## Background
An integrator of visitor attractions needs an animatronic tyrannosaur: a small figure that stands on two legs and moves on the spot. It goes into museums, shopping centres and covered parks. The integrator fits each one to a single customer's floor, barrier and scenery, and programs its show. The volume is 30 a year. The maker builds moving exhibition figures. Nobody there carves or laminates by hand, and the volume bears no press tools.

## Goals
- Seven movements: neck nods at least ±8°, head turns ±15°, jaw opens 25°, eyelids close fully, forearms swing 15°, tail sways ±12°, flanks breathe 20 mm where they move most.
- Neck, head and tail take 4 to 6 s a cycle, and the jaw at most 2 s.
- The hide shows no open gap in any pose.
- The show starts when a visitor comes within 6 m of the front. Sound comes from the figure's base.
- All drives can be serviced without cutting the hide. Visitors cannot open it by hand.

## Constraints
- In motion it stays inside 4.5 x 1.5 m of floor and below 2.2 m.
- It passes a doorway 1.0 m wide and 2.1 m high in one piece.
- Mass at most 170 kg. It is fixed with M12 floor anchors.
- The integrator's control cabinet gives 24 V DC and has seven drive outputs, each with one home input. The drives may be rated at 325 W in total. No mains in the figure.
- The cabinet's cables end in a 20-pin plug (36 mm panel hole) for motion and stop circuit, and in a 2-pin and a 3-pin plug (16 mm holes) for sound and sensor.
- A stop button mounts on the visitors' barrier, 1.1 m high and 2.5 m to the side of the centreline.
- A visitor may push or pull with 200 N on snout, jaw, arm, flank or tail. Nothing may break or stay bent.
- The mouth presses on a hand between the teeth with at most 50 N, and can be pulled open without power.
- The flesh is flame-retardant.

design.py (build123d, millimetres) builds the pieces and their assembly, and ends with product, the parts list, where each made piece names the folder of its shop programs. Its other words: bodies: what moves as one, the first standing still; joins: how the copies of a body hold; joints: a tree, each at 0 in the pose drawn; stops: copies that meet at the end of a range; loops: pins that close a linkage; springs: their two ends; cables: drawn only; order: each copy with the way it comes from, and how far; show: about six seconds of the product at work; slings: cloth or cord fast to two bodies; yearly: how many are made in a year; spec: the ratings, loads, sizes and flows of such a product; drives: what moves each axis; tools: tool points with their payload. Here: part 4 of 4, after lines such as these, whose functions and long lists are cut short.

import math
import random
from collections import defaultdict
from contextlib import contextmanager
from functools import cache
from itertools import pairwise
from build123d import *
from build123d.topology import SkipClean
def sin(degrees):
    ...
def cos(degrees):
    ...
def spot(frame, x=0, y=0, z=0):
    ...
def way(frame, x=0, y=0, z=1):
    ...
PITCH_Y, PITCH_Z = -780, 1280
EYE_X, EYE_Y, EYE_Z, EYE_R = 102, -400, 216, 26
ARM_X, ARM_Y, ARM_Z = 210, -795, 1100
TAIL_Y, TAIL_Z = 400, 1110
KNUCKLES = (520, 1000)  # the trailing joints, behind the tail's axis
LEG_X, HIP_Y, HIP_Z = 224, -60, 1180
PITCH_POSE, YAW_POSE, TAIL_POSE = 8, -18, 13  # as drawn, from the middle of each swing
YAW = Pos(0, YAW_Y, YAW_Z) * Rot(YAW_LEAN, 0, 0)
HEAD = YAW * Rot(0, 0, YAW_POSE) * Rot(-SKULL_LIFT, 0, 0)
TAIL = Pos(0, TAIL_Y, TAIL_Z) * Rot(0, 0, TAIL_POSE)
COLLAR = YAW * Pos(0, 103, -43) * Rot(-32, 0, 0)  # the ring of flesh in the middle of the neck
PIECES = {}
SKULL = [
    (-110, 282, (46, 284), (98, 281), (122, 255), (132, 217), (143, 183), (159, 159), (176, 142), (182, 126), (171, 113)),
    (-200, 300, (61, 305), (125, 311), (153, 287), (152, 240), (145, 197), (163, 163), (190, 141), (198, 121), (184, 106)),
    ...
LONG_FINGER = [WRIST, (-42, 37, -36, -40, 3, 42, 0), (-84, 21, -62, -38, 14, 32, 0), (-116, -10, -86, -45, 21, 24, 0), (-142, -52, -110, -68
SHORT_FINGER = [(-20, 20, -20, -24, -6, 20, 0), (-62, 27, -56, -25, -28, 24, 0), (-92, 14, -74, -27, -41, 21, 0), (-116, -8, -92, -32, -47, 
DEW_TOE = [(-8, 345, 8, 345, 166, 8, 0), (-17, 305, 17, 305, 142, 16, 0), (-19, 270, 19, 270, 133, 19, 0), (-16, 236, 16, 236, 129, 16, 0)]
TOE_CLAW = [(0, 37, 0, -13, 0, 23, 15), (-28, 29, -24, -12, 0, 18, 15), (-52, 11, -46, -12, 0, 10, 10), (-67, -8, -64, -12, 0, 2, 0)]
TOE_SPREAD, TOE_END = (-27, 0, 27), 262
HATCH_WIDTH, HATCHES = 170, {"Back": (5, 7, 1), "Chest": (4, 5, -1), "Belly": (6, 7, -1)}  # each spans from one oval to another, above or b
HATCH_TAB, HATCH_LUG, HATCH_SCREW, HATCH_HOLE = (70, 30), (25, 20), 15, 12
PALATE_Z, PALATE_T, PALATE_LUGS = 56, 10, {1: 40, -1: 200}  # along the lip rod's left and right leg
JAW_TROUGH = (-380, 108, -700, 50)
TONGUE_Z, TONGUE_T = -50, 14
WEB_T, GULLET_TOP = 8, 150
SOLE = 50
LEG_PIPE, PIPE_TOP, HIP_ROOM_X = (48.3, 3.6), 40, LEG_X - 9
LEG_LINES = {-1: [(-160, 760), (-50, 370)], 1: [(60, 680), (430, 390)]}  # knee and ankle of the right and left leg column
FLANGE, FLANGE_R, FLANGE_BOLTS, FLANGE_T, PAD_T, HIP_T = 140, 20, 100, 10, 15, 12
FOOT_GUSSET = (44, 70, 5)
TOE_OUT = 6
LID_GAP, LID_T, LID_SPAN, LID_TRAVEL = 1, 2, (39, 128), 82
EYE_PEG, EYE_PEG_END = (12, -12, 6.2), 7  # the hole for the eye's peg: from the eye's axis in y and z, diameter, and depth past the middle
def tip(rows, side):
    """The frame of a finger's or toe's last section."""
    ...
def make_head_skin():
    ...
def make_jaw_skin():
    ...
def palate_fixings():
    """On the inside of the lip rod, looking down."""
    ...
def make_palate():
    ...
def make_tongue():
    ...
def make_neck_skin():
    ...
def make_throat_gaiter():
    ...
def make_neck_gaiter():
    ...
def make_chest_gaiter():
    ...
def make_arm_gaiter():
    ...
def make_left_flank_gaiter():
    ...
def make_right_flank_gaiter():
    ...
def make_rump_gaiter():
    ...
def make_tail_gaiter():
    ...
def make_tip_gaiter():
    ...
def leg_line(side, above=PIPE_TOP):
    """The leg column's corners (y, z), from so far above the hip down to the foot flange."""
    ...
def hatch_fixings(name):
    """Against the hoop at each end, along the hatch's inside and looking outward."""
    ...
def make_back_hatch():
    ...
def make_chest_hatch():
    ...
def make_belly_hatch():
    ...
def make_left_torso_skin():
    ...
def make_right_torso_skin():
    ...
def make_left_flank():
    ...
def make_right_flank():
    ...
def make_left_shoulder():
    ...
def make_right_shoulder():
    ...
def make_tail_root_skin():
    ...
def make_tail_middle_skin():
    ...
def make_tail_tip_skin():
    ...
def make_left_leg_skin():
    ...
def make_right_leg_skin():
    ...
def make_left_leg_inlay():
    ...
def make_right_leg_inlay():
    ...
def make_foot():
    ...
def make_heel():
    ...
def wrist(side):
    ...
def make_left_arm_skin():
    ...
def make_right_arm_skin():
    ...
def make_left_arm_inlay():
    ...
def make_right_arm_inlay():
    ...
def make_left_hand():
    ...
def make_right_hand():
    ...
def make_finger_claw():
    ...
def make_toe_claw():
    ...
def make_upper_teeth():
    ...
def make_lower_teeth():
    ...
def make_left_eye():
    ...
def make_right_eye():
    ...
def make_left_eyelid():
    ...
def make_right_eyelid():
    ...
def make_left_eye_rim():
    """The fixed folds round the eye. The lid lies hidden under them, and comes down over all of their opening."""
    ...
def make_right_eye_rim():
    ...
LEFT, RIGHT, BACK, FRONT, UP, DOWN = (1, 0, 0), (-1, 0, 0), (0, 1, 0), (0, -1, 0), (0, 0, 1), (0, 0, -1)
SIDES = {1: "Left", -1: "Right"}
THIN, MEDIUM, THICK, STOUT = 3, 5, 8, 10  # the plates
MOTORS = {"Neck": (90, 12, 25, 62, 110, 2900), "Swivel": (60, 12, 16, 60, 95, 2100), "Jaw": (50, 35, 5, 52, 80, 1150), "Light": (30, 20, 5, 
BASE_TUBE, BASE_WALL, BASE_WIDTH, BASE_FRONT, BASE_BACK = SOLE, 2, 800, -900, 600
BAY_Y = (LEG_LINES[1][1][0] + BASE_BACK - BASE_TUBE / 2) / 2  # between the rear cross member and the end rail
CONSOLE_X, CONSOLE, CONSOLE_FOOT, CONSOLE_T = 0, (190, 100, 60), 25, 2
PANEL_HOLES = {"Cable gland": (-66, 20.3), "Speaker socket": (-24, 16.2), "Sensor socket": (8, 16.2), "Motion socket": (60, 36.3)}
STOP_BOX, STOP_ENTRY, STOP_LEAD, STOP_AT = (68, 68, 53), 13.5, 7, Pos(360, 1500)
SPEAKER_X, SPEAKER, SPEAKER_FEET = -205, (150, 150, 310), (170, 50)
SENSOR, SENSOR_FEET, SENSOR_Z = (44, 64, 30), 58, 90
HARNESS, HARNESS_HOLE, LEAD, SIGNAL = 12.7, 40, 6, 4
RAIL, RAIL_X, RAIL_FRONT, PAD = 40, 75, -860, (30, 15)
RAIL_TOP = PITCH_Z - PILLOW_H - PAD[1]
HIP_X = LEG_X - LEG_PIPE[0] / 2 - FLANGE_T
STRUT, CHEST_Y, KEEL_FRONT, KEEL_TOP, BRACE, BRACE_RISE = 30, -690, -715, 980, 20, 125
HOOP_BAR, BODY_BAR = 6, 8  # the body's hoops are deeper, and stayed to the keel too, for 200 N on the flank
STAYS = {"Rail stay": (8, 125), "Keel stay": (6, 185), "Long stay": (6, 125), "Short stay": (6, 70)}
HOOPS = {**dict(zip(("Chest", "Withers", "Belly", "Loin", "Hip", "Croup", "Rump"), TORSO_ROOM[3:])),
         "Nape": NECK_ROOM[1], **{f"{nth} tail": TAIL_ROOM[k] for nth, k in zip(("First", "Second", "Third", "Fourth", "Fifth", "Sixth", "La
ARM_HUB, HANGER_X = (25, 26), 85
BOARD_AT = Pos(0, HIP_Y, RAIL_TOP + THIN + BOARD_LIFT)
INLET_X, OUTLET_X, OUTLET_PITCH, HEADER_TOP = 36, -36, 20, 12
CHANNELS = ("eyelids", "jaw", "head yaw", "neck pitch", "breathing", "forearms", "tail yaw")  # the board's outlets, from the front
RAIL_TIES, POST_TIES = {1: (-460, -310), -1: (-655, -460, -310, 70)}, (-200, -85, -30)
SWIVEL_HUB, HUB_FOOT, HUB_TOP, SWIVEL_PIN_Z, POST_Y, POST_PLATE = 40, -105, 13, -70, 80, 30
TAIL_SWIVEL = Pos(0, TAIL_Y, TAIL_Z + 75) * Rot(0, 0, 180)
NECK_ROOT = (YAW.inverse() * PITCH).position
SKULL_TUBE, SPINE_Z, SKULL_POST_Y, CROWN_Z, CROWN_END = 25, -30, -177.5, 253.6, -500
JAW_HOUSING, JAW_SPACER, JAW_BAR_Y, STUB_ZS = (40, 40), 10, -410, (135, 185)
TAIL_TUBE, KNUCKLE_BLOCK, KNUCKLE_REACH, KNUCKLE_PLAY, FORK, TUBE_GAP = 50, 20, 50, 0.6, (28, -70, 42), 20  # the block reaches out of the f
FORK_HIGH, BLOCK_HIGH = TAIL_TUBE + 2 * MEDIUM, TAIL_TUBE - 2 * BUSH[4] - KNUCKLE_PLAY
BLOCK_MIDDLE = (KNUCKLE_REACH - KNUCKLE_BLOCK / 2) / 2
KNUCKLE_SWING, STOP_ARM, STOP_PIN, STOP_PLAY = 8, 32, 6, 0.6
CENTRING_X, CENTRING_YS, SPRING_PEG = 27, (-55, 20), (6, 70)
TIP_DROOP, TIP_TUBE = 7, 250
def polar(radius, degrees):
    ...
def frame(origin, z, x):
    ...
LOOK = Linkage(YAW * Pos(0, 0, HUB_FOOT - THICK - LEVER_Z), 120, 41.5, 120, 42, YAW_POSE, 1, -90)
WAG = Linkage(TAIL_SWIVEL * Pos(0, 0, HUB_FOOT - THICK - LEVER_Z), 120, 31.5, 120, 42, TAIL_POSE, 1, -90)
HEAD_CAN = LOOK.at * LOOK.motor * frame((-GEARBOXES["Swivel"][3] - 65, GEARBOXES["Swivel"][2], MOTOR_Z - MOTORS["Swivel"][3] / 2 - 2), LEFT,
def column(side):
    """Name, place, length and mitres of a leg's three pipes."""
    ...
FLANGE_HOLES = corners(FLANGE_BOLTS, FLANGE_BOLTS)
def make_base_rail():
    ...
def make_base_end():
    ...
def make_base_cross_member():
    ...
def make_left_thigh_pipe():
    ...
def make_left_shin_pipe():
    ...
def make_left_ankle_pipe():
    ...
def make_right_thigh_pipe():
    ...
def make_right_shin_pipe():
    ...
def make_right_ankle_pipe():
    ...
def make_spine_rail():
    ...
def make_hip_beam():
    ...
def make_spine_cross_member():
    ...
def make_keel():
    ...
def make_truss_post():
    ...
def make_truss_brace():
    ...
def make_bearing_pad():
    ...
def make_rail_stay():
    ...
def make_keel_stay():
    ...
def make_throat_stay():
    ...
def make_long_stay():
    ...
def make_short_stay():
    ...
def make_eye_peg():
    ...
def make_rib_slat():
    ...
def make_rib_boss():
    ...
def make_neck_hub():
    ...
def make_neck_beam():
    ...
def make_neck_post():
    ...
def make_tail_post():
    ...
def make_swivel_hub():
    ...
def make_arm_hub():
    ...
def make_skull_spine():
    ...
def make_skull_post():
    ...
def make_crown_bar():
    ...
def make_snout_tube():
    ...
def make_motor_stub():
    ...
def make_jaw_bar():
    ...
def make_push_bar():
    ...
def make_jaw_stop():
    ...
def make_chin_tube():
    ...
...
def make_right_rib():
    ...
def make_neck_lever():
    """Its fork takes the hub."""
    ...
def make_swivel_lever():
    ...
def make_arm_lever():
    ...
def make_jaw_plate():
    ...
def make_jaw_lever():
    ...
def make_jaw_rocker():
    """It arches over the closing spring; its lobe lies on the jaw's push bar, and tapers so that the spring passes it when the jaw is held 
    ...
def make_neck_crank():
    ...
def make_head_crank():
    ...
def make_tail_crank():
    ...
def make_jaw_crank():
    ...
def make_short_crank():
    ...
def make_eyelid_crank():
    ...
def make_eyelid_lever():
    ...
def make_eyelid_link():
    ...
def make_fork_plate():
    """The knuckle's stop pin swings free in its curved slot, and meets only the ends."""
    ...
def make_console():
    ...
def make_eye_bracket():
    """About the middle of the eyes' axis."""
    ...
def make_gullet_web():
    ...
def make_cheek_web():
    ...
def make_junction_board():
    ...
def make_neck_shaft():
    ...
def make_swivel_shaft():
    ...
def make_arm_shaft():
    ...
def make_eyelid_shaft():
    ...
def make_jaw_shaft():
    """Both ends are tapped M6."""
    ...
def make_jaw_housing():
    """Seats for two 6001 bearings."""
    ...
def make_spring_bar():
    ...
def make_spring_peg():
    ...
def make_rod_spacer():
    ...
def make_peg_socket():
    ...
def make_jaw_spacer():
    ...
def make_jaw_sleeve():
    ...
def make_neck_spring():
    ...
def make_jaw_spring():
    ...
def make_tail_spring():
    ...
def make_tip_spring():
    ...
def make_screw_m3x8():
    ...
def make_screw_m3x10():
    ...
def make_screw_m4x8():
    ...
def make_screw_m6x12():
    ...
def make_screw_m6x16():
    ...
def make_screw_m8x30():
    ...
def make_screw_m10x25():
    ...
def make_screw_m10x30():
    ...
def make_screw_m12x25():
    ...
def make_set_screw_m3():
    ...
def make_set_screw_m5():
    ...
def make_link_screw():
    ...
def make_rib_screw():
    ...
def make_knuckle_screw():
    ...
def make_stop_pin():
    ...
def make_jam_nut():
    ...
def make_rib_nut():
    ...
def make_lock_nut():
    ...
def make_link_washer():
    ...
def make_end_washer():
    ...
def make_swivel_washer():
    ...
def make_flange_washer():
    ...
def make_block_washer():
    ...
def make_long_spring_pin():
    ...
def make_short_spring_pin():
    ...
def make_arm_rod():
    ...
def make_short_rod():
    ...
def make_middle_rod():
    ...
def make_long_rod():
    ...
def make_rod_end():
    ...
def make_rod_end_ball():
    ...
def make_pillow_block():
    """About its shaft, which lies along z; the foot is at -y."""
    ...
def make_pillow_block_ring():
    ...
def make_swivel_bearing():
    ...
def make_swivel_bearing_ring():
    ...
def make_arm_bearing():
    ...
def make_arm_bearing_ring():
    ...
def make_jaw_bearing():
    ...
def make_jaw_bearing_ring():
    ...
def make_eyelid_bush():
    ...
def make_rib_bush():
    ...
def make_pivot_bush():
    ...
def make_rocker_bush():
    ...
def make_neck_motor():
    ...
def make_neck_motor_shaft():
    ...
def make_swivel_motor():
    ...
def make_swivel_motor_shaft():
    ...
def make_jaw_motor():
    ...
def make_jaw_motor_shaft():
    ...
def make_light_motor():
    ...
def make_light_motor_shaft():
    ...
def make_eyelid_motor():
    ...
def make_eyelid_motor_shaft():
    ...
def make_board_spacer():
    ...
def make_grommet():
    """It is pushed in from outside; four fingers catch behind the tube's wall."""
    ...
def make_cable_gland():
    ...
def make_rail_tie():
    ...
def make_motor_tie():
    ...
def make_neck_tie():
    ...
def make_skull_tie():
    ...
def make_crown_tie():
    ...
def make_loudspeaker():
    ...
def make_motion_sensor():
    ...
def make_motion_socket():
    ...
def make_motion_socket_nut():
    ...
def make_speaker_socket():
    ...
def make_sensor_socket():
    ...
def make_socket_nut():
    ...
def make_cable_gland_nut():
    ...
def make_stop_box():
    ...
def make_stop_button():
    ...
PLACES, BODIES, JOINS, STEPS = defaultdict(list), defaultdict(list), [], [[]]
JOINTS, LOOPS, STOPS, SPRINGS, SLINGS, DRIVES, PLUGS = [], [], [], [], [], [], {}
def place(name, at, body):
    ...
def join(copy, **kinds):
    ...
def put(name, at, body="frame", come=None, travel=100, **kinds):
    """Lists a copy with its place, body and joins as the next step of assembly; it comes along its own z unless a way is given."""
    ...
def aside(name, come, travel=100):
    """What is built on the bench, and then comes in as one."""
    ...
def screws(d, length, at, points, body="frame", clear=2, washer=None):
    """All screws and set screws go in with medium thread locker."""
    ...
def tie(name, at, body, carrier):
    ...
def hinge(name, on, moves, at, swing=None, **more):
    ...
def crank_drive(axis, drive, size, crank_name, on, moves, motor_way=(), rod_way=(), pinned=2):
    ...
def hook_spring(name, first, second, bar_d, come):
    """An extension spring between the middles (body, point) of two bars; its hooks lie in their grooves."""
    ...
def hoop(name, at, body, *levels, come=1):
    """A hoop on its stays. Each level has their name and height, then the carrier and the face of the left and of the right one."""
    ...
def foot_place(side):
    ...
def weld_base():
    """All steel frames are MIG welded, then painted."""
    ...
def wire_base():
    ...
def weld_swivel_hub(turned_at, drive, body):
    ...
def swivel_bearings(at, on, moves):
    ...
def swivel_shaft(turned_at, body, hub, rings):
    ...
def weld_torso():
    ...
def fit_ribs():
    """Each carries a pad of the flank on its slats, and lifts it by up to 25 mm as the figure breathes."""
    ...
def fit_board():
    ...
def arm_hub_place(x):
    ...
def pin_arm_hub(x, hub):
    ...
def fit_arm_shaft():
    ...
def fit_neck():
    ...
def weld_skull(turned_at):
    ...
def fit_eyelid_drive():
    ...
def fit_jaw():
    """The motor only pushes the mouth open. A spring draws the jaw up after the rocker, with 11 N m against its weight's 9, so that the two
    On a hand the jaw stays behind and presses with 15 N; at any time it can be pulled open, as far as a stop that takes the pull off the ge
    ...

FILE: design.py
def fit_head():
    turned_at, rings = YAW * Rot(0, 0, YAW_POSE), swivel_bearings(YAW, "neck", "head")
    hinge("head yaw", "neck", "head", YAW, (-20 - YAW_POSE, 20 - YAW_POSE))
    with aside("skull", way(turned_at, 0, -1, 0), 200):
        hub, arches = weld_skull(turned_at)
        fit_eyelid_drive()
        screw_cover("Palate", HEAD * Pos(0, 0, PALATE_Z), "head", [HEAD * at for at in palate_fixings()], way(HEAD, z=-1))
        fit_jaw()
    swivel_shaft(turned_at, "head", hub, rings)
    crank_drive("head yaw", LOOK, "Swivel", "Head crank", "neck", "head", rod_way=[way(YAW, 0, 110, 0), way(YAW, 0, 0, 40), way(YAW, 300, 0, 0)])
    return arches


TAIL_BODIES = ("tail", "tail middle", "tail tip")


def weld_tail_section(k):
    """Each has its hub or knuckle block in front, and but for the last a fork behind."""
    body, names = TAIL_BODIES[k], [name for name in HOOPS if name.endswith("tail")][3 * k:3 * k + 3]
    start = TAIL * Pos(0, KNUCKLES[k - 1] + KNUCKLE_REACH if k else SWIVEL_HUB / 2)
    if k:
        knuckle = TAIL * Pos(0, KNUCKLES[k - 1])
        hub = put("Knuckle block", knuckle * Pos(0, BLOCK_MIDDLE, -BLOCK_HIGH / 2), body)
        put("Spring peg", knuckle * frame((-SPRING_PEG[1] / 2, CENTRING_YS[1], 0), LEFT, UP), body, weld=hub)
    else:
        hub = weld_swivel_hub(TAIL_SWIVEL * Rot(0, 0, TAIL_POSE), WAG, body)
    if k == len(KNUCKLES):
        tube = put("Tail tip tube", start * Rot(-TIP_DROOP, 0, 0) * frame((0, 0, 0), BACK, UP), body, weld=hub)
        behind = HOOPS[names[0]][0] - HOOP_BAR - KNUCKLES[-1] - KNUCKLE_REACH
        z = -(behind * sin(TIP_DROOP) + (BRACE + HOOP_BAR) / 2) / cos(TIP_DROOP)
        return hub, [hoop(names[0], TAIL, body, ("Short stay", z, [tube], [-1]))]
    tube, knuckle = put(("Tail root tube", "Tail middle tube")[k], start * frame((0, 0, 0), BACK, RIGHT), body, weld=hub), TAIL * Pos(0, KNUCKLES[k])
    for z, come in ((TAIL_TUBE / 2, UP), (-FORK_HIGH / 2, DOWN)):
        put("Fork plate", knuckle * Pos(0, 0, z), body, come, weld=tube)
    put("Spring peg", knuckle * frame((-SPRING_PEG[1] / 2, CENTRING_YS[0], 0), LEFT, UP), body, weld=tube)
    return hub, [hoop(name, TAIL, body, ("Long stay" if 2 * HOOPS[name][3] > STAYS["Long stay"][1] else "Short stay", (TAIL_TUBE + HOOP_BAR) / 2, (tube, tube), (-1, 1))) for name in names]


def fit_tail():
    rings, behind = swivel_bearings(TAIL_SWIVEL, "frame", "tail"), way(TAIL, 0, 1, 0)
    with aside("tail", BACK, 200):
        hub, hoops = weld_tail_section(0)
    swivel_shaft(TAIL_SWIVEL * Rot(0, 0, TAIL_POSE), "tail", hub, rings)
    hinge("tail yaw", "frame", "tail", TAIL, (-15 - TAIL_POSE, 15 - TAIL_POSE))
    crank_drive("tail yaw", WAG, "Swivel", "Tail crank", "frame", "tail", [(-30, -95, 0), (-32, 0, 80), (0, -150, 0), (0, 0, -480)], [(-45, 0, 0), (0, -300, 0), (0, 0, -400)])
    sections = [hoops]
    for k, (on, body) in enumerate(pairwise(TAIL_BODIES)):
        knuckle, half = TAIL * Pos(0, KNUCKLES[k]), FORK_HIGH / 2
        under = knuckle * Rot(180, 0, 0)
        with aside(body, behind, 100):
            block, hoops = weld_tail_section(k + 1)
            for end in (knuckle, under):
                put("Pivot bush", end * Pos(0, 0, BLOCK_HIGH / 2), body, travel=20, press=block)
        put("Knuckle screw", knuckle * Pos(0, 0, -half), on)
        put("Lock nut", under * Pos(0, 0, half), on)
        pin = put("Stop pin", knuckle * Pos(0, STOP_ARM, half), body, press=block)
        hinge(body, on, body, knuckle, (-KNUCKLE_SWING, KNUCKLE_SWING))
        for side in SIDES:
            STOPS.append({"joint": body, "at": side * KNUCKLE_SWING, "between": [pin, f"Fork plate-{2 * k + 1}"]})
            hook_spring(("Tail spring", "Tip spring")[k], *((owner, spot(knuckle, side * CENTRING_X, y)) for owner, y in zip((on, body), CENTRING_YS)), SPRING_PEG[0], UP)
        sections.append(hoops)
    return sections


def bolt_leg(side):
    hip, foot = frame((side * HIP_X, HIP_Y, HIP_Z), (side, 0, 0), UP), foot_place(side) * Pos(0, 0, PAD_T)
    with aside(f"{SIDES[side].lower()} leg column", (side, 0, 0), 200):
        last = flange = put("Leg flange", foot)
        for name, at, *_ in column(side)[::-1]:
            last = put(name, at, come=way(at, z=-1), weld=last)
        put("Leg flange", hip, come=(-side, 0, 0), weld=last)
        for at in (foot * Rot(0, 0, a) for a in range(0, 360, 90)):
            put("Foot gusset", at * frame((LEG_PIPE[0] / 2, FOOT_GUSSET[2] / 2, FLANGE_T), FRONT, LEFT), come=way(at, 1, 0, 0), weld=[flange, f"{SIDES[side]} ankle pipe-1"])
        if side > 0:  # the harness hangs in a gland
            top = column(side)[0][1] * Rot(180, 0, 0)
            put("Pipe cap", top, weld=last)
            put("Cable gland", top * Pos(0, 0, THICK))
    screws(12, 25, hip * Pos(0, 0, FLANGE_T), FLANGE_HOLES, washer="Flange washer")


def tie_leads():
    """Each lead is tied before and behind every hinge that it crosses."""
    for k, (side, ys) in enumerate(RAIL_TIES.items(), 1):
        for y in ys:
            tie("Rail tie", frame((side * RAIL_X, y, RAIL_TOP - RAIL / 2), BACK, (side, 0, 0)), "frame", f"Spine rail-{k}")
    tie("Motor tie", HEAD_CAN, "neck", "Swivel motor-1")
    for z in POST_TIES:
        tie("Neck tie", YAW * frame((0, POST_Y, z), UP, RIGHT), "neck", "Neck post-1")
    tie("Skull tie", HEAD * frame((0, SKULL_POST_Y, sum(STUB_ZS) / 2), UP, BACK), "head", "Skull post-1")
    for y in (EYE_Y + 130, EYE_Y + 40):
        tie("Crown tie", HEAD * frame((0, y, CROWN_Z - BRACE / 2), FRONT, LEFT), "head", "Crown bar-1")


def glue_gaiter(name, at, bodies, *edges):
    """It is stretched over the joint, and its hems are glued to the flesh."""
    copy = place(f"{name} gaiter", at, bodies[0])
    STEPS[-1].append({"put": [copy], "in_place": "wound"})
    join(copy, glue=edges)
    SLINGS.append([copy, *bodies])


def screw_cover(name, at, body, fixings, come):
    """It guards the cranks, and so comes off only with a key; the screws lie deep in the foam."""
    with aside(f"{name.lower()} with tabs", come, 150):
        cover = put(name, at, body)
        for fixing in fixings:
            put("Hatch tab", fixing * Pos(0, 0, -THIN), body, way(fixing, z=-1), glue=cover)
    for fixing in fixings:
        screws(6, 12, fixing, [(HATCH_SCREW, 0)], body, 50)


def flesh_torso(hoops):
    """Contact glue holds the flesh. Over the head's drives and the legs' flanges there is no hatch: a seam is slit and glued again."""
    left = put("Left torso skin", Location(), come=LEFT, travel=400, glue=hoops)
    right = put("Right torso skin", Location(), come=RIGHT, travel=400, glue=[left, *hoops])
    for (side, name), skin in zip(SIDES.items(), (left, right)):
        body = f"{name.lower()} ribs"
        pad = put(f"{name} flank", Location(), body, (side, 0, 0), glue=[copy for copy in BODIES[body] if "slat" in copy])
        glue_gaiter(f"{name} flank", Location(), ("frame", body), skin, pad)
    return left, right


def flesh_head(arches):
    """With the jaw pulled open and the palate unscrewed, the eyelids' drive is reached through the mouth."""
    ahead = way(HEAD, 0, -1, 0)
    tongue = put("Tongue", HEAD, "jaw", ahead, 400, glue="Jaw rod-1")
    gullet = put("Gullet web", HEAD * frame((0, JAW_TROUGH[0] + WEB_T, TONGUE_Z), FRONT, LEFT), "jaw", way(HEAD, 1, 0, 0), 250, glue=tongue)
    cheeks = [put("Cheek web", HEAD * frame((side * (JAW_TROUGH[1] - WEB_T / 2) - WEB_T / 2, 0, 0), LEFT, BACK), "jaw", way(HEAD, side, 0, 0), glue=gullet) for side in SIDES]
    with aside("lower jaw", ahead, 700):
        jaw = put("Jaw skin", HEAD, "jaw", glue=["Jaw rod-1", tongue, *cheeks])
        put("Lower teeth", HEAD, "jaw", glue=jaw)
    with aside("face", way(HEAD), 350):
        face = put("Head skin", HEAD, "head", glue=arches)
        put("Upper teeth", HEAD, "head", way(HEAD, z=-1), glue=face)
    glue_gaiter("Neck", Location(), ("neck", "head"), "Neck skin-1", face, "Throat arch-1")
    glue_gaiter("Throat", HEAD, ("head", "jaw"), face, "Neck gaiter-1", jaw)
    for k, (side, name) in enumerate(SIDES.items(), 1):
        at = HEAD * Pos(side * EYE_X, EYE_Y, EYE_Z)
        with aside(f"{name.lower()} eye", way(HEAD, side, 0, 0), 150):
            peg = put("Eye peg", at * frame((side * EYE_PEG_END, *EYE_PEG[:2]), (-side, 0, 0), UP), "head", glue=f"Peg socket-{k}")
            put(f"{name} eye", at, "head", way(HEAD, side, 0, 0), glue=peg)
            put(f"{name} eyelid", at, "eyelids", glue="Eyelid shaft-1")
        put(f"{name} eye rim", at, "head", way(HEAD, side, 0, 0), glue=face)


def flesh_arm(side):
    name, out, hand_at = SIDES[side], (side, 0, 0), wrist(side)
    with aside(f"{name.lower()} arm frame", out, 100):
        hub = put("Arm hub", arm_hub_place(side * ARM_X), "arms")
        bone = put(f"{name} arm tube", frame((side * ARM_X, ARM_Y, ARM_Z - ARM_HUB[0] / 2), RIGHT, DOWN), "arms", DOWN, weld=hub)
        inlay = put(f"{name} arm inlay", Location(), "arms", (-side, 0, 0), glue=bone)
    pin_arm_hub(side * ARM_X, hub)
    skin = put(f"{name} arm skin", Location(), "arms", out, 150, glue=[bone, inlay])
    shoulder = put(f"{name} shoulder", Location(), come=out, glue=f"{name} torso skin-1")
    glue_gaiter("Arm", Pos((side - 1) * ARM_X, 0), ("frame", "arms"), shoulder, skin)
    hand = put(f"{name} hand", hand_at, "arms", way(hand_at, 0, -1, 0), glue=[bone, skin])
    for rows in (LONG_FINGER, SHORT_FINGER):
        at = hand_at * tip(rows, side)
        put("Finger claw", at, "arms", way(at, 0, -1, 0), 30, glue=hand)

def flesh_leg(side):
    name, at = SIDES[side], foot_place(side) * Rot(0, 0, side * TOE_OUT)
    pipes = [f"{bone}-1" for bone, *_ in column(side)]
    screws(12, 25, foot_place(side) * Pos(0, 0, PAD_T + FLANGE_T), FLANGE_HOLES, washer="Flange washer")
    skin = put(f"{name} leg skin", Location(), come=(side, 0, 0), travel=350, glue=[*pipes, f"{name} torso skin-1"])
    foot = put("Foot", at, come=way(at, 0, -1, 0), travel=150, glue=[pipes[-1], skin])
    put("Heel", at, come=way(at, 0, 1, 0), travel=150, glue=[foot, skin])
    inlay = put(f"{name} leg inlay", Location(), come=(-side, 0, 0), glue=skin)
    put("Finger claw", Pos(0, LEG_LINES[side][1][0], SOLE) * tip(DEW_TOE, side), come=(-side, 0, 0), travel=40, glue=inlay)
    for toe in (at * Rot(0, 0, a) * Pos(0, -TOE_END, -TOE_CLAW[0][3]) for a in TOE_SPREAD):
        put("Toe claw", toe, come=way(toe, 0, -1, 0), travel=30, glue=foot)


def flesh_tail(edges, sections):
    straight = TAIL * Pos(0, -TAIL_Y, -TAIL_Z)
    for name, joint, at, bodies, hoops in zip(("root", "middle", "tip"), ("Rump", "Tail", "Tip"), (Location(), straight, straight), pairwise(("frame", *TAIL_BODIES)), sections):
        sleeve = put(f"Tail {name} skin", TAIL, bodies[1], way(TAIL * Rot(-TIP_DROOP * (name == "tip"), 0, 0), 0, 1, 0), 1300, glue=hoops)
        glue_gaiter(joint, at, bodies, *edges, sleeve)
        edges = [sleeve]


def assemble():
    weld_base()
    wire_base()
    with aside("figure", UP, 400):
        body_hoops = weld_torso()
        fit_board()
        neck_hoops = fit_neck()
        fit_arm_shaft()
        fit_ribs()
        collar = put("Neck skin", Location(), "neck", way(COLLAR, 0, -1, 0), 300, glue=neck_hoops)
        arches = fit_head()
        tail_hoops = fit_tail()
        tie_leads()
        torso = flesh_torso(body_hoops)
        for side in SIDES:
            bolt_leg(side)
    for side in SIDES:
        flesh_leg(side)
    glue_gaiter("Chest", Location(), ("frame", "neck"), *torso, collar)
    flesh_head(arches)
    flesh_tail(torso, tail_hoops)
    for side in SIDES:
        flesh_arm(side)
    for name, (*_, up) in HATCHES.items():
        screw_cover(f"{name} hatch", Location(), "frame", hatch_fixings(name), (0, 0, up))


assemble()


def cable(d, *corners):
    """Along these corners (body, point), each rounded to a little over three diameters."""
    points = [Vector(point) for _, point in corners]
    ways = [(b - a).normalized() for a, b in pairwise(points)]
    through = [[corners[0][0], list(points[0]), list(ways[0])]]
    for (body, _), point, (before, after) in zip(corners[1:], points[1:], pairwise(ways)):
        cut = 3.1 * d * math.tan(math.radians(before.get_angle(after) / 2))
        through += [[body, list(point - before * cut), list(before)], [body, list(point + after * cut), list(after)]]
    return {"d": d, "finish": "black rubber", "through": [*through, [corners[-1][0], list(points[-1]), list(ways[-1])]]}


def on(body, at, *points):
    return [(body, spot(at, *point)) for point in points]


def fixed(*points):
    return on("frame", Location(), *points)


def motor_lead(axis, side, y, *corners):
    """From its outlet on the board over the rail of this side, along the rail as far as y, and on to the motor's plug."""
    k, (body, plug), d = CHANNELS.index(axis), PLUGS[axis], SIGNAL if axis == "eyelids" else LEAD
    x, z = side * (RAIL_X + (RAIL + d) / 2), RAIL_TOP - 8 - LEAD * (k % 5)
    _, start, top = outlet = spot(BOARD_AT, OUTLET_X, (k - 3) * OUTLET_PITCH, HEADER_TOP)
    return cable(d, *fixed(outlet, (OUTLET_X, start, top + 40), (x, start, top + 40), (x, start, z), (x, y, z)), *corners, *on(body, plug, (-34, 0, 0), (0, 0, 0)))


def neck_lead(axis, *corners):
    """It leaves the right rail in a slack bow beside the pitch shaft, and runs along the head's motor."""
    k = CHANNELS.index(axis)
    y, (x, level, _) = PITCH_Y + 55 - 8 * k, polar((MOTORS["Swivel"][3] + LEAD) / 2, 11 * (k - 1))
    return motor_lead(axis, -1, y, *fixed((-112, y, PITCH_Z + 95 - 8 * k)), *on("neck", HEAD_CAN, (x, level, -70 + 8 * k), (x, level, 25 + 8 * k)), *corners)


def over_the_yaw_axis(x):
    """Under the head's motor, up the side of the neck's post that is away from crank and rod, in a bow across the axis, and to the back of the skull's post."""
    tied, clear, y, skull = -(STRUT + LEAD) / 2, -POST_PLATE - LEAD, POST_Y + x, SKULL_POST_Y + (SKULL_TUBE + LEAD) / 2
    (low, middle, high), under = POST_TIES, NECK_ROOT.Z + STRUT
    climb = [(tied, low - 25 - x), (tied, low + 8), (clear, low + 38), (clear, middle - 34), (tied, middle - 6), (tied, high + 6), (clear, high + 34), (clear, 100 + x)]
    return [*on("neck", YAW, (10 + x, 232 + 2 * x, under), (tied, 150 + 2 * x, under - 4), *((out, y, z) for out, z in climb), (x, 0, 125)),
            *on("head", HEAD, (x, -100, 75), (x, skull, 90), (x, skull, 205))]


def under_console(name, down, x=0):
    return CONSOLE_X + PANEL_HOLES[name][0] + x, BAY_Y, SOLE + CONSOLE[2] - down


_, KNEE, ANKLE, _ = leg_line(1)
HARNESS_TOP, HARNESS_LOW = leg_line(1, FLANGE / 2 + 42)[0], SOLE + HARNESS / 2 + 0.3
BASE_ENDS = (BASE_BACK - BASE_TUBE / 2, BASE_FRONT + BASE_TUBE / 2)  # the sensor's lead is drawn through the base's tubes by a wire that is laid in before welding
THROUGH_THE_BASE = [(0, BASE_ENDS[0] - 55), (0, BASE_ENDS[0]), *(((BASE_TUBE - BASE_WIDTH) / 2, y) for y in BASE_ENDS), (0, BASE_ENDS[1]), (0, BASE_ENDS[1] + 55)]
STOP_LEAD_LOOPS = [(CONSOLE_X + PANEL_HOLES["Cable gland"][0], BASE_BACK + 20, SOLE + CONSOLE[2] + 70),
                   *((-66 + 71 * (k // 2), BASE_BACK + (100, 750, 750, 100)[k % 4], STOP_LEAD / 2) for k in range(13))]
# The controller stands in a cabinet of its own: 110 or 220 V through a 30 mA residual-current device, a 24 V 21 A supply, the contactor and 20 A fuse of the
# motor rail, seven 10 A drivers, sequencer and amplifier. Its three cables plug into the console; no mains reaches the figure. The motors turn one way only.
# Motor rail, 24 V, 13.6 A with all motors at work: motion socket, harness (18 cores of 1 mm2 in the left leg: three for the rail, one back to each driver, one
#   from each park switch, one for the board's lamp), junction board in the pelvis with a slow fuse, a free-wheel diode and a keyed outlet for each motor, and a
#   three-core lead from there: neck pitch 3.8 A (fuse 5 A), head yaw and tail 2.5 A (3 A), jaw 2.1 A (2.5 A), forearms and breathing 1.3 A (1.6 A) on 1 mm2;
#   eyelids 0.2 A (0.25 A) on 0.25 mm2.
# Home: a cam in each gearbox puts 24 V on the lead's third core, and so on an input of the sequencer, once a turn, with the figure at rest as drawn. Every
#   move is timed from there and every show ends there; after a stop or a power cut each crank runs on to it.
# Stall: each driver limits to twice its motor's current, and trips after 2 s of that or when the park signal is a turn overdue. Twice the current is also
#   150 % of the fuse (UL 248-14, which opens at 135 %), and a thermal switch in each can opens at 110 C.
# Stop station: its opening contact lies in the contactor's coil circuit, over the last two pins of the motion socket, and so cuts the motor rail.
# Sensor, 24 V 20 mA: plus, minus and the sequencer's start input, on the three-pin socket. Loudspeaker: the amplifier, on the two-pin socket.
CABLES = [
    cable(HARNESS, *fixed(under_console("Motion socket", 22), under_console("Motion socket", 90), (LEG_X, ANKLE[0] + 105, 20), (LEG_X, ANKLE[0] + 38, HARNESS_LOW),
                          (LEG_X, ANKLE[0] - 13, HARNESS_LOW), (LEG_X, ANKLE[0] - 13, 200), *((LEG_X, *p) for p in (ANKLE, KNEE, HARNESS_TOP)),
                          (INLET_X, HIP_Y, HARNESS_TOP[1]), spot(BOARD_AT, INLET_X, 0, HEADER_TOP))),
    neck_lead("eyelids", *over_the_yaw_axis(3), *on("head", HEAD, (30, -156, 226), (12, -240, CROWN_Z - BRACE / 2), (12, -420, CROWN_Z - BRACE / 2), (26, -450, 238), (26, -546, 236))),
    neck_lead("jaw", *over_the_yaw_axis(-3), *on("head", HEAD, (-70, -158, 200), (-89, -215, 100))),
    neck_lead("head yaw"),
    motor_lead("neck pitch", -1, -629, *fixed((-110, -629, 1038))),
    motor_lead("breathing", -1, -367, *fixed((-98, -367, 1140), (30, -367, 1010), (30, -367, 930))),
    motor_lead("forearms", 1, -495, *fixed((123, -495, 1053))),
    motor_lead("tail yaw", -1, 110, *fixed((-98, 110, 1150), (16, 110, 1090), (16, 110, 1013))),
    cable(STOP_LEAD, *fixed(under_console("Motion socket", 22, -11), under_console("Motion socket", 80, -11), under_console("Cable gland", 80), under_console("Cable gland", -70),
                            *STOP_LEAD_LOOPS, spot(STOP_AT, 0, -STOP_BOX[1] / 2 - 80, STOP_ENTRY), spot(STOP_AT, 0, -STOP_BOX[1] / 2, STOP_ENTRY))),
    cable(SIGNAL, *fixed(under_console("Speaker socket", 22), under_console("Speaker socket", 42), (-62, BAY_Y + 28, SOLE + 18), (SPEAKER_X + SPEAKER[0] / 2, BAY_Y + 28, SOLE + 18))),
    cable(SIGNAL, *fixed(under_console("Sensor socket", 22), under_console("Sensor socket", 50), *((x, y, BASE_TUBE / 2) for x, y in THROUGH_THE_BASE),
                         (*THROUGH_THE_BASE[-1], SENSOR_Z), spot(PLACES["Motion sensor"][0]))),
]

if __name__ == "__main__":
    assembly = Compound(children=[
        *[at * make_base_end() for at in PLACES["Base end"]],  # Base end
        *[at * make_base_rail() for at in PLACES["Base rail"]],  # Base rail
        *[at * make_base_cross_member() for at in PLACES["Base cross member"]],  # Base cross member
        *[at * make_foot_pad() for at in PLACES["Foot pad"]],  # Foot pad
        *[at * make_anchor_lug() for at in PLACES["Anchor lug"]],  # Anchor lug
        *[at * make_console() for at in PLACES["Console"]],  # Console
        *[at * make_speaker_tray() for at in PLACES["Speaker tray"]],  # Speaker tray
        *[at * make_sensor_plate() for at in PLACES["Sensor plate"]],  # Sensor plate
        *[at * make_grommet() for at in PLACES["Grommet"]],  # Grommet
        *[at * make_loudspeaker() for at in PLACES["Loudspeaker"]],  # Loudspeaker
        *[at * make_screw_m4x8() for at in PLACES["Screw m4x8"]],  # Screw m4x8
        *[at * make_motion_sensor() for at in PLACES["Motion sensor"]],  # Motion sensor
        *[at * make_cable_gland() for at in PLACES["Cable gland"]],  # Cable gland
        *[at * make_cable_gland_nut() for at in PLACES["Cable gland nut"]],  # Cable gland nut
        *[at * make_speaker_socket() for at in PLACES["Speaker socket"]],  # Speaker socket
        *[at * make_socket_nut() for at in PLACES["Socket nut"]],  # Socket nut
        *[at * make_sensor_socket() for at in PLACES["Sensor socket"]],  # Sensor socket
        *[at * make_motion_socket() for at in PLACES["Motion socket"]],  # Motion socket
        *[at * make_motion_socket_nut() for at in PLACES["Motion socket nut"]],  # Motion socket nut
        *[at * make_stop_box() for at in PLACES["Stop box"]],  # Stop box
        *[at * make_stop_button() for at in PLACES["Stop button"]],  # Stop button
        *[at * make_hip_beam() for at in PLACES["Hip beam"]],  # Hip beam
        *[at * make_spine_rail() for at in PLACES["Spine rail"]],  # Spine rail
        *[at * make_spine_cross_member() for at in PLACES["Spine cross member"]],  # Spine cross member
        *[at * make_truss_post() for at in PLACES["Truss post"]],  # Truss post
        *[at * make_keel() for at in PLACES["Keel"]],  # Keel
        *[at * make_truss_brace() for at in PLACES["Truss brace"]],  # Truss brace
        *[at * make_tail_post() for at in PLACES["Tail post"]],  # Tail post
        *[at * make_swivel_plate() for at in PLACES["Swivel plate"]],  # Swivel plate
        *[at * make_tail_motor_plate() for at in PLACES["Tail motor plate"]],  # Tail motor plate
        *[at * make_neck_motor_plate() for at in PLACES["Neck motor plate"]],  # Neck motor plate
        *[at * make_arm_motor_lug() for at in PLACES["Arm motor lug"]],  # Arm motor lug
        *[at * make_rib_motor_plate() for at in PLACES["Rib motor plate"]],  # Rib motor plate
        *[at * make_spring_bar() for at in PLACES["Spring bar"]],  # Spring bar
        *[at * make_board_tray() for at in PLACES["Board tray"]],  # Board tray
        *[at * make_hip_plate() for at in PLACES["Hip plate"]],  # Hip plate
        *[at * make_bearing_pad() for at in PLACES["Bearing pad"]],  # Bearing pad
        *[at * make_arm_hanger() for at in PLACES["Arm hanger"]],  # Arm hanger
        *[at * make_rib_post() for at in PLACES["Rib post"]],  # Rib post
        *[at * make_lifting_plate() for at in PLACES["Lifting plate"]],  # Lifting plate
        *[at * make_rail_stay() for at in PLACES["Rail stay"]],  # Rail stay
        *[at * make_keel_stay() for at in PLACES["Keel stay"]],  # Keel stay
        *[at * make_loin_hoop() for at in PLACES["Loin hoop"]],  # Loin hoop
        *[at * make_belly_hoop() for at in PLACES["Belly hoop"]],  # Belly hoop
        *[at * make_withers_hoop() for at in PLACES["Withers hoop"]],  # Withers hoop
        *[at * make_long_stay() for at in PLACES["Long stay"]],  # Long stay
        *[at * make_chest_hoop() for at in PLACES["Chest hoop"]],  # Chest hoop
        *[at * make_hip_hoop() for at in PLACES["Hip hoop"]],  # Hip hoop
        *[at * make_croup_hoop() for at in PLACES["Croup hoop"]],  # Croup hoop
        *[at * make_rump_hoop() for at in PLACES["Rump hoop"]],  # Rump hoop
        *[at * make_hatch_lug() for at in PLACES["Hatch lug"]],  # Hatch lug
        *[at * make_board_spacer() for at in PLACES["Board spacer"]],  # Board spacer
        *[at * make_junction_board() for at in PLACES["Junction board"]],  # Junction board
        *[at * make_screw_m3x10() for at in PLACES["Screw m3x10"]],  # Screw m3x10
        *[at * make_pillow_block() for at in PLACES["Pillow block"]],  # Pillow block
        *[at * make_pillow_block_ring() for at in PLACES["Pillow block ring"]],  # Pillow block ring
        *[at * make_block_washer() for at in PLACES["Block washer"]],  # Block washer
        *[at * make_screw_m10x30() for at in PLACES["Screw m10x30"]],  # Screw m10x30
        *[at * make_neck_hub() for at in PLACES["Neck hub"]],  # Neck hub
        *[at * make_neck_beam() for at in PLACES["Neck beam"]],  # Neck beam
        *[at * make_neck_lever() for at in PLACES["Neck lever"]],  # Neck lever
        *[at * make_neck_post() for at in PLACES["Neck post"]],  # Neck post
        *[at * make_head_motor_plate() for at in PLACES["Head motor plate"]],  # Head motor plate
        *[at * make_nape_hoop() for at in PLACES["Nape hoop"]],  # Nape hoop
        *[at * make_neck_shaft() for at in PLACES["Neck shaft"]],  # Neck shaft
        *[at * make_set_screw_m5() for at in PLACES["Set screw m5"]],  # Set screw m5
        *[at * make_long_spring_pin() for at in PLACES["Long spring pin"]],  # Long spring pin
        *[at * make_neck_motor() for at in PLACES["Neck motor"]],  # Neck motor
        *[at * make_neck_motor_shaft() for at in PLACES["Neck motor shaft"]],  # Neck motor shaft
        *[at * make_screw_m6x16() for at in PLACES["Screw m6x16"]],  # Screw m6x16
        *[at * make_neck_crank() for at in PLACES["Neck crank"]],  # Neck crank
        *[at * make_end_washer() for at in PLACES["End washer"]],  # End washer
        *[at * make_screw_m6x12() for at in PLACES["Screw m6x12"]],  # Screw m6x12
        *[at * make_rod_spacer() for at in PLACES["Rod spacer"]],  # Rod spacer
        *[at * make_long_rod() for at in PLACES["Long rod"]],  # Long rod
        *[at * make_jam_nut() for at in PLACES["Jam nut"]],  # Jam nut
        *[at * make_rod_end() for at in PLACES["Rod end"]],  # Rod end
        *[at * make_rod_end_ball() for at in PLACES["Rod end ball"]],  # Rod end ball
        *[at * make_screw_m8x30() for at in PLACES["Screw m8x30"]],  # Screw m8x30
        *[at * make_neck_spring() for at in PLACES["Neck spring"]],  # Neck spring
        *[at * make_arm_bearing() for at in PLACES["Arm bearing"]],  # Arm bearing
        *[at * make_arm_bearing_ring() for at in PLACES["Arm bearing ring"]],  # Arm bearing ring
        *[at * make_arm_hub() for at in PLACES["Arm hub"]],  # Arm hub
        *[at * make_arm_lever() for at in PLACES["Arm lever"]],  # Arm lever
        *[at * make_arm_shaft() for at in PLACES["Arm shaft"]],  # Arm shaft
        *[at * make_set_screw_m3() for at in PLACES["Set screw m3"]],  # Set screw m3
        *[at * make_short_spring_pin() for at in PLACES["Short spring pin"]],  # Short spring pin
        *[at * make_arm_motor_plate() for at in PLACES["Arm motor plate"]],  # Arm motor plate
        *[at * make_light_motor() for at in PLACES["Light motor"]],  # Light motor
        *[at * make_light_motor_shaft() for at in PLACES["Light motor shaft"]],  # Light motor shaft
        *[at * make_short_crank() for at in PLACES["Short crank"]],  # Short crank
        *[at * make_arm_rod() for at in PLACES["Arm rod"]],  # Arm rod
        *[at * make_left_rib() for at in PLACES["Left rib"]],  # Left rib
        *[at * make_rib_slat() for at in PLACES["Rib slat"]],  # Rib slat
        *[at * make_rib_boss() for at in PLACES["Rib boss"]],  # Rib boss
        *[at * make_rib_bush() for at in PLACES["Rib bush"]],  # Rib bush
        *[at * make_rib_screw() for at in PLACES["Rib screw"]],  # Rib screw
        *[at * make_rib_nut() for at in PLACES["Rib nut"]],  # Rib nut
        *[at * make_right_rib() for at in PLACES["Right rib"]],  # Right rib
        *[at * make_middle_rod() for at in PLACES["Middle rod"]],  # Middle rod
        *[at * make_neck_skin() for at in PLACES["Neck skin"]],  # Neck skin
        *[at * make_swivel_bearing() for at in PLACES["Swivel bearing"]],  # Swivel bearing
        *[at * make_swivel_bearing_ring() for at in PLACES["Swivel bearing ring"]],  # Swivel bearing ring
        *[at * make_swivel_washer() for at in PLACES["Swivel washer"]],  # Swivel washer
        *[at * make_screw_m10x25() for at in PLACES["Screw m10x25"]],  # Screw m10x25
        *[at * make_swivel_hub() for at in PLACES["Swivel hub"]],  # Swivel hub
        *[at * make_swivel_lever() for at in PLACES["Swivel lever"]],  # Swivel lever
        *[at * make_skull_spine() for at in PLACES["Skull spine"]],  # Skull spine
        *[at * make_skull_post() for at in PLACES["Skull post"]],  # Skull post
        *[at * make_crown_bar() for at in PLACES["Crown bar"]],  # Crown bar
        *[at * make_jaw_housing() for at in PLACES["Jaw housing"]],  # Jaw housing
        *[at * make_jaw_stop() for at in PLACES["Jaw stop"]],  # Jaw stop
        *[at * make_motor_stub() for at in PLACES["Motor stub"]],  # Motor stub
        *[at * make_jaw_motor_plate() for at in PLACES["Jaw motor plate"]],  # Jaw motor plate
        *[at * make_eye_bracket() for at in PLACES["Eye bracket"]],  # Eye bracket
        *[at * make_peg_socket() for at in PLACES["Peg socket"]],  # Peg socket
        *[at * make_eyelid_motor_plate() for at in PLACES["Eyelid motor plate"]],  # Eyelid motor plate
        *[at * make_snout_tube() for at in PLACES["Snout tube"]],  # Snout tube
        *[at * make_lip_rod() for at in PLACES["Lip rod"]],  # Lip rod
        *[at * make_brow_arch() for at in PLACES["Brow arch"]],  # Brow arch
        *[at * make_cheek_arch() for at in PLACES["Cheek arch"]],  # Cheek arch
        *[at * make_snout_arch() for at in PLACES["Snout arch"]],  # Snout arch
        *[at * make_throat_stay() for at in PLACES["Throat stay"]],  # Throat stay
        *[at * make_throat_arch() for at in PLACES["Throat arch"]],  # Throat arch
        *[at * make_eyelid_bush() for at in PLACES["Eyelid bush"]],  # Eyelid bush
        *[at * make_eyelid_motor() for at in PLACES["Eyelid motor"]],  # Eyelid motor
        *[at * make_eyelid_motor_shaft() for at in PLACES["Eyelid motor shaft"]],  # Eyelid motor shaft
        *[at * make_screw_m3x8() for at in PLACES["Screw m3x8"]],  # Screw m3x8
        *[at * make_eyelid_crank() for at in PLACES["Eyelid crank"]],  # Eyelid crank
        *[at * make_eyelid_lever() for at in PLACES["Eyelid lever"]],  # Eyelid lever
        *[at * make_eyelid_shaft() for at in PLACES["Eyelid shaft"]],  # Eyelid shaft
        *[at * make_link_washer() for at in PLACES["Link washer"]],  # Link washer
        *[at * make_eyelid_link() for at in PLACES["Eyelid link"]],  # Eyelid link
        *[at * make_link_screw() for at in PLACES["Link screw"]],  # Link screw
        *[at * make_palate() for at in PLACES["Palate"]],  # Palate
        *[at * make_hatch_tab() for at in PLACES["Hatch tab"]],  # Hatch tab
        *[at * make_jaw_bearing() for at in PLACES["Jaw bearing"]],  # Jaw bearing
        *[at * make_jaw_bearing_ring() for at in PLACES["Jaw bearing ring"]],  # Jaw bearing ring
        *[at * make_jaw_sleeve() for at in PLACES["Jaw sleeve"]],  # Jaw sleeve
        *[at * make_jaw_spacer() for at in PLACES["Jaw spacer"]],  # Jaw spacer
        *[at * make_jaw_rocker() for at in PLACES["Jaw rocker"]],  # Jaw rocker
        *[at * make_rocker_bush() for at in PLACES["Rocker bush"]],  # Rocker bush
        *[at * make_jaw_bar() for at in PLACES["Jaw bar"]],  # Jaw bar
        *[at * make_jaw_plate() for at in PLACES["Jaw plate"]],  # Jaw plate
        *[at * make_jaw_lever() for at in PLACES["Jaw lever"]],  # Jaw lever
        *[at * make_push_bar() for at in PLACES["Push bar"]],  # Push bar
        *[at * make_chin_tube() for at in PLACES["Chin tube"]],  # Chin tube
        *[at * make_jaw_rod() for at in PLACES["Jaw rod"]],  # Jaw rod
        *[at * make_jaw_shaft() for at in PLACES["Jaw shaft"]],  # Jaw shaft
        *[at * make_jaw_spring() for at in PLACES["Jaw spring"]],  # Jaw spring
        *[at * make_jaw_motor() for at in PLACES["Jaw motor"]],  # Jaw motor
        *[at * make_jaw_motor_shaft() for at in PLACES["Jaw motor shaft"]],  # Jaw motor shaft
        *[at * make_jaw_crank() for at in PLACES["Jaw crank"]],  # Jaw crank
        *[at * make_short_rod() for at in PLACES["Short rod"]],  # Short rod
        *[at * make_swivel_shaft() for at in PLACES["Swivel shaft"]],  # Swivel shaft
        *[at * make_swivel_motor() for at in PLACES["Swivel motor"]],  # Swivel motor
        *[at * make_swivel_motor_shaft() for at in PLACES["Swivel motor shaft"]],  # Swivel motor shaft
        *[at * make_head_crank() for at in PLACES["Head crank"]],  # Head crank
        *[at * make_tail_root_tube() for at in PLACES["Tail root tube"]],  # Tail root tube
        *[at * make_fork_plate() for at in PLACES["Fork plate"]],  # Fork plate
        *[at * make_spring_peg() for at in PLACES["Spring peg"]],  # Spring peg
        *[at * make_first_tail_hoop() for at in PLACES["First tail hoop"]],  # First tail hoop
        *[at * make_second_tail_hoop() for at in PLACES["Second tail hoop"]],  # Second tail hoop
        *[at * make_third_tail_hoop() for at in PLACES["Third tail hoop"]],  # Third tail hoop
        *[at * make_tail_crank() for at in PLACES["Tail crank"]],  # Tail crank
        *[at * make_knuckle_block() for at in PLACES["Knuckle block"]],  # Knuckle block
        *[at * make_tail_middle_tube() for at in PLACES["Tail middle tube"]],  # Tail middle tube
        *[at * make_fourth_tail_hoop() for at in PLACES["Fourth tail hoop"]],  # Fourth tail hoop
        *[at * make_short_stay() for at in PLACES["Short stay"]],  # Short stay
        *[at * make_fifth_tail_hoop() for at in PLACES["Fifth tail hoop"]],  # Fifth tail hoop
        *[at * make_sixth_tail_hoop() for at in PLACES["Sixth tail hoop"]],  # Sixth tail hoop
        *[at * make_pivot_bush() for at in PLACES["Pivot bush"]],  # Pivot bush
        *[at * make_knuckle_screw() for at in PLACES["Knuckle screw"]],  # Knuckle screw
        *[at * make_lock_nut() for at in PLACES["Lock nut"]],  # Lock nut
        *[at * make_stop_pin() for at in PLACES["Stop pin"]],  # Stop pin
        *[at * make_tail_spring() for at in PLACES["Tail spring"]],  # Tail spring
        *[at * make_tail_tip_tube() for at in PLACES["Tail tip tube"]],  # Tail tip tube
        *[at * make_last_tail_hoop() for at in PLACES["Last tail hoop"]],  # Last tail hoop
        *[at * make_tip_spring() for at in PLACES["Tip spring"]],  # Tip spring
        *[at * make_rail_tie() for at in PLACES["Rail tie"]],  # Rail tie
        *[at * make_motor_tie() for at in PLACES["Motor tie"]],  # Motor tie
        *[at * make_neck_tie() for at in PLACES["Neck tie"]],  # Neck tie
        *[at * make_skull_tie() for at in PLACES["Skull tie"]],  # Skull tie
        *[at * make_crown_tie() for at in PLACES["Crown tie"]],  # Crown tie
        *[at * make_left_torso_skin() for at in PLACES["Left torso skin"]],  # Left torso skin
        *[at * make_right_torso_skin() for at in PLACES["Right torso skin"]],  # Right torso skin
        *[at * make_left_flank() for at in PLACES["Left flank"]],  # Left flank
        *[at * make_left_flank_gaiter() for at in PLACES["Left flank gaiter"]],  # Left flank gaiter
        *[at * make_right_flank() for at in PLACES["Right flank"]],  # Right flank
        *[at * make_right_flank_gaiter() for at in PLACES["Right flank gaiter"]],  # Right flank gaiter
        *[at * make_leg_flange() for at in PLACES["Leg flange"]],  # Leg flange
        *[at * make_left_ankle_pipe() for at in PLACES["Left ankle pipe"]],  # Left ankle pipe
        *[at * make_left_shin_pipe() for at in PLACES["Left shin pipe"]],  # Left shin pipe
        *[at * make_left_thigh_pipe() for at in PLACES["Left thigh pipe"]],  # Left thigh pipe
        *[at * make_foot_gusset() for at in PLACES["Foot gusset"]],  # Foot gusset
        *[at * make_pipe_cap() for at in PLACES["Pipe cap"]],  # Pipe cap
        *[at * make_flange_washer() for at in PLACES["Flange washer"]],  # Flange washer
        *[at * make_screw_m12x25() for at in PLACES["Screw m12x25"]],  # Screw m12x25
        *[at * make_right_ankle_pipe() for at in PLACES["Right ankle pipe"]],  # Right ankle pipe
        *[at * make_right_shin_pipe() for at in PLACES["Right shin pipe"]],  # Right shin pipe
        *[at * make_right_thigh_pipe() for at in PLACES["Right thigh pipe"]],  # Right thigh pipe
        *[at * make_left_leg_skin() for at in PLACES["Left leg skin"]],  # Left leg skin
        *[at * make_foot() for at in PLACES["Foot"]],  # Foot
        *[at * make_heel() for at in PLACES["Heel"]],  # Heel
        *[at * make_left_leg_inlay() for at in PLACES["Left leg inlay"]],  # Left leg inlay
        *[at * make_finger_claw() for at in PLACES["Finger claw"]],  # Finger claw
        *[at * make_toe_claw() for at in PLACES["Toe claw"]],  # Toe claw
        *[at * make_right_leg_skin() for at in PLACES["Right leg skin"]],  # Right leg skin
        *[at * make_right_leg_inlay() for at in PLACES["Right leg inlay"]],  # Right leg inlay
        *[at * make_chest_gaiter() for at in PLACES["Chest gaiter"]],  # Chest gaiter
        *[at * make_tongue() for at in PLACES["Tongue"]],  # Tongue
        *[at * make_gullet_web() for at in PLACES["Gullet web"]],  # Gullet web
        *[at * make_cheek_web() for at in PLACES["Cheek web"]],  # Cheek web
        *[at * make_jaw_skin() for at in PLACES["Jaw skin"]],  # Jaw skin
        *[at * make_lower_teeth() for at in PLACES["Lower teeth"]],  # Lower teeth
        *[at * make_head_skin() for at in PLACES["Head skin"]],  # Head skin
        *[at * make_upper_teeth() for at in PLACES["Upper teeth"]],  # Upper teeth
        *[at * make_neck_gaiter() for at in PLACES["Neck gaiter"]],  # Neck gaiter
        *[at * make_throat_gaiter() for at in PLACES["Throat gaiter"]],  # Throat gaiter
        *[at * make_eye_peg() for at in PLACES["Eye peg"]],  # Eye peg
        *[at * make_left_eye() for at in PLACES["Left eye"]],  # Left eye
        *[at * make_left_eyelid() for at in PLACES["Left eyelid"]],  # Left eyelid
        *[at * make_left_eye_rim() for at in PLACES["Left eye rim"]],  # Left eye rim
        *[at * make_right_eye() for at in PLACES["Right eye"]],  # Right eye
        *[at * make_right_eyelid() for at in PLACES["Right eyelid"]],  # Right eyelid
        *[at * make_right_eye_rim() for at in PLACES["Right eye rim"]],  # Right eye rim
        *[at * make_tail_root_skin() for at in PLACES["Tail root skin"]],  # Tail root skin
        *[at * make_rump_gaiter() for at in PLACES["Rump gaiter"]],  # Rump gaiter
        *[at * make_tail_middle_skin() for at in PLACES["Tail middle skin"]],  # Tail middle skin
        *[at * make_tail_gaiter() for at in PLACES["Tail gaiter"]],  # Tail gaiter
        *[at * make_tail_tip_skin() for at in PLACES["Tail tip skin"]],  # Tail tip skin
        *[at * make_tip_gaiter() for at in PLACES["Tip gaiter"]],  # Tip gaiter
        *[at * make_left_arm_tube() for at in PLACES["Left arm tube"]],  # Left arm tube
        *[at * make_left_arm_inlay() for at in PLACES["Left arm inlay"]],  # Left arm inlay
        *[at * make_left_arm_skin() for at in PLACES["Left arm skin"]],  # Left arm skin
        *[at * make_left_shoulder() for at in PLACES["Left shoulder"]],  # Left shoulder
        *[at * make_arm_gaiter() for at in PLACES["Arm gaiter"]],  # Arm gaiter
        *[at * make_left_hand() for at in PLACES["Left hand"]],  # Left hand

        *[at * make_right_arm_tube() for at in PLACES["Right arm tube"]],  # Right arm tube
        *[at * make_right_arm_inlay() for at in PLACES["Right arm inlay"]],  # Right arm inlay
        *[at * make_right_arm_skin() for at in PLACES["Right arm skin"]],  # Right arm skin
        *[at * make_right_shoulder() for at in PLACES["Right shoulder"]],  # Right shoulder
        *[at * make_right_hand() for at in PLACES["Right hand"]],  # Right hand
        *[at * make_back_hatch() for at in PLACES["Back hatch"]],  # Back hatch
        *[at * make_chest_hatch() for at in PLACES["Chest hatch"]],  # Chest hatch
        *[at * make_belly_hatch() for at in PLACES["Belly hatch"]],  # Belly hatch
    ])

product = {
    "name": "Animatronic tyrannosaur",
    "yearly": 30,
    "pieces": PIECES,
    "bodies": dict(BODIES),
    "joins": JOINS,
    "joints": JOINTS,
    "loops": LOOPS,
    "stops": STOPS,
    "springs": SPRINGS,
    "slings": SLINGS,
    "drives": DRIVES,
    "tools": [{"on": "Head skin-1", "at": spot(HEAD, 0, *SKULL[-1][:2]), "payload_kg": 0}],
    "cables": CABLES,
    "order": STEPS[0],
    "show": [
        {"move": {"head yaw": 38, "neck pitch": -8, "tail yaw": -28, "tail middle": -2, "tail tip": -2, "forearms": -10, "breathing": 4}, "seconds": 2.2},
        {"move": {"eyelids": LID_TRAVEL}, "seconds": 0.5},
        {"move": {"eyelids": 0, "head yaw": 18, "neck pitch": -18, "jaw": 30, "forearms": 10, "tail yaw": -13, "tail middle": 0, "tail tip": 0, "breathing": 0}, "seconds": 1.5},
        {"move": {"head yaw": 0, "neck pitch": -9, "jaw": 22, "forearms": 5, "tail yaw": 2, "tail middle": 2, "tail tip": 2, "breathing": 4}, "seconds": 1.5},
        {"move": {"neck pitch": 0, "jaw": 0, "forearms": 0, "tail yaw": 0, "tail middle": 0, "tail tip": 0, "breathing": 0}, "seconds": 1.5},
    ],
    "spec": {"grams": 130000, "volts": 24, "watts": 325},
}
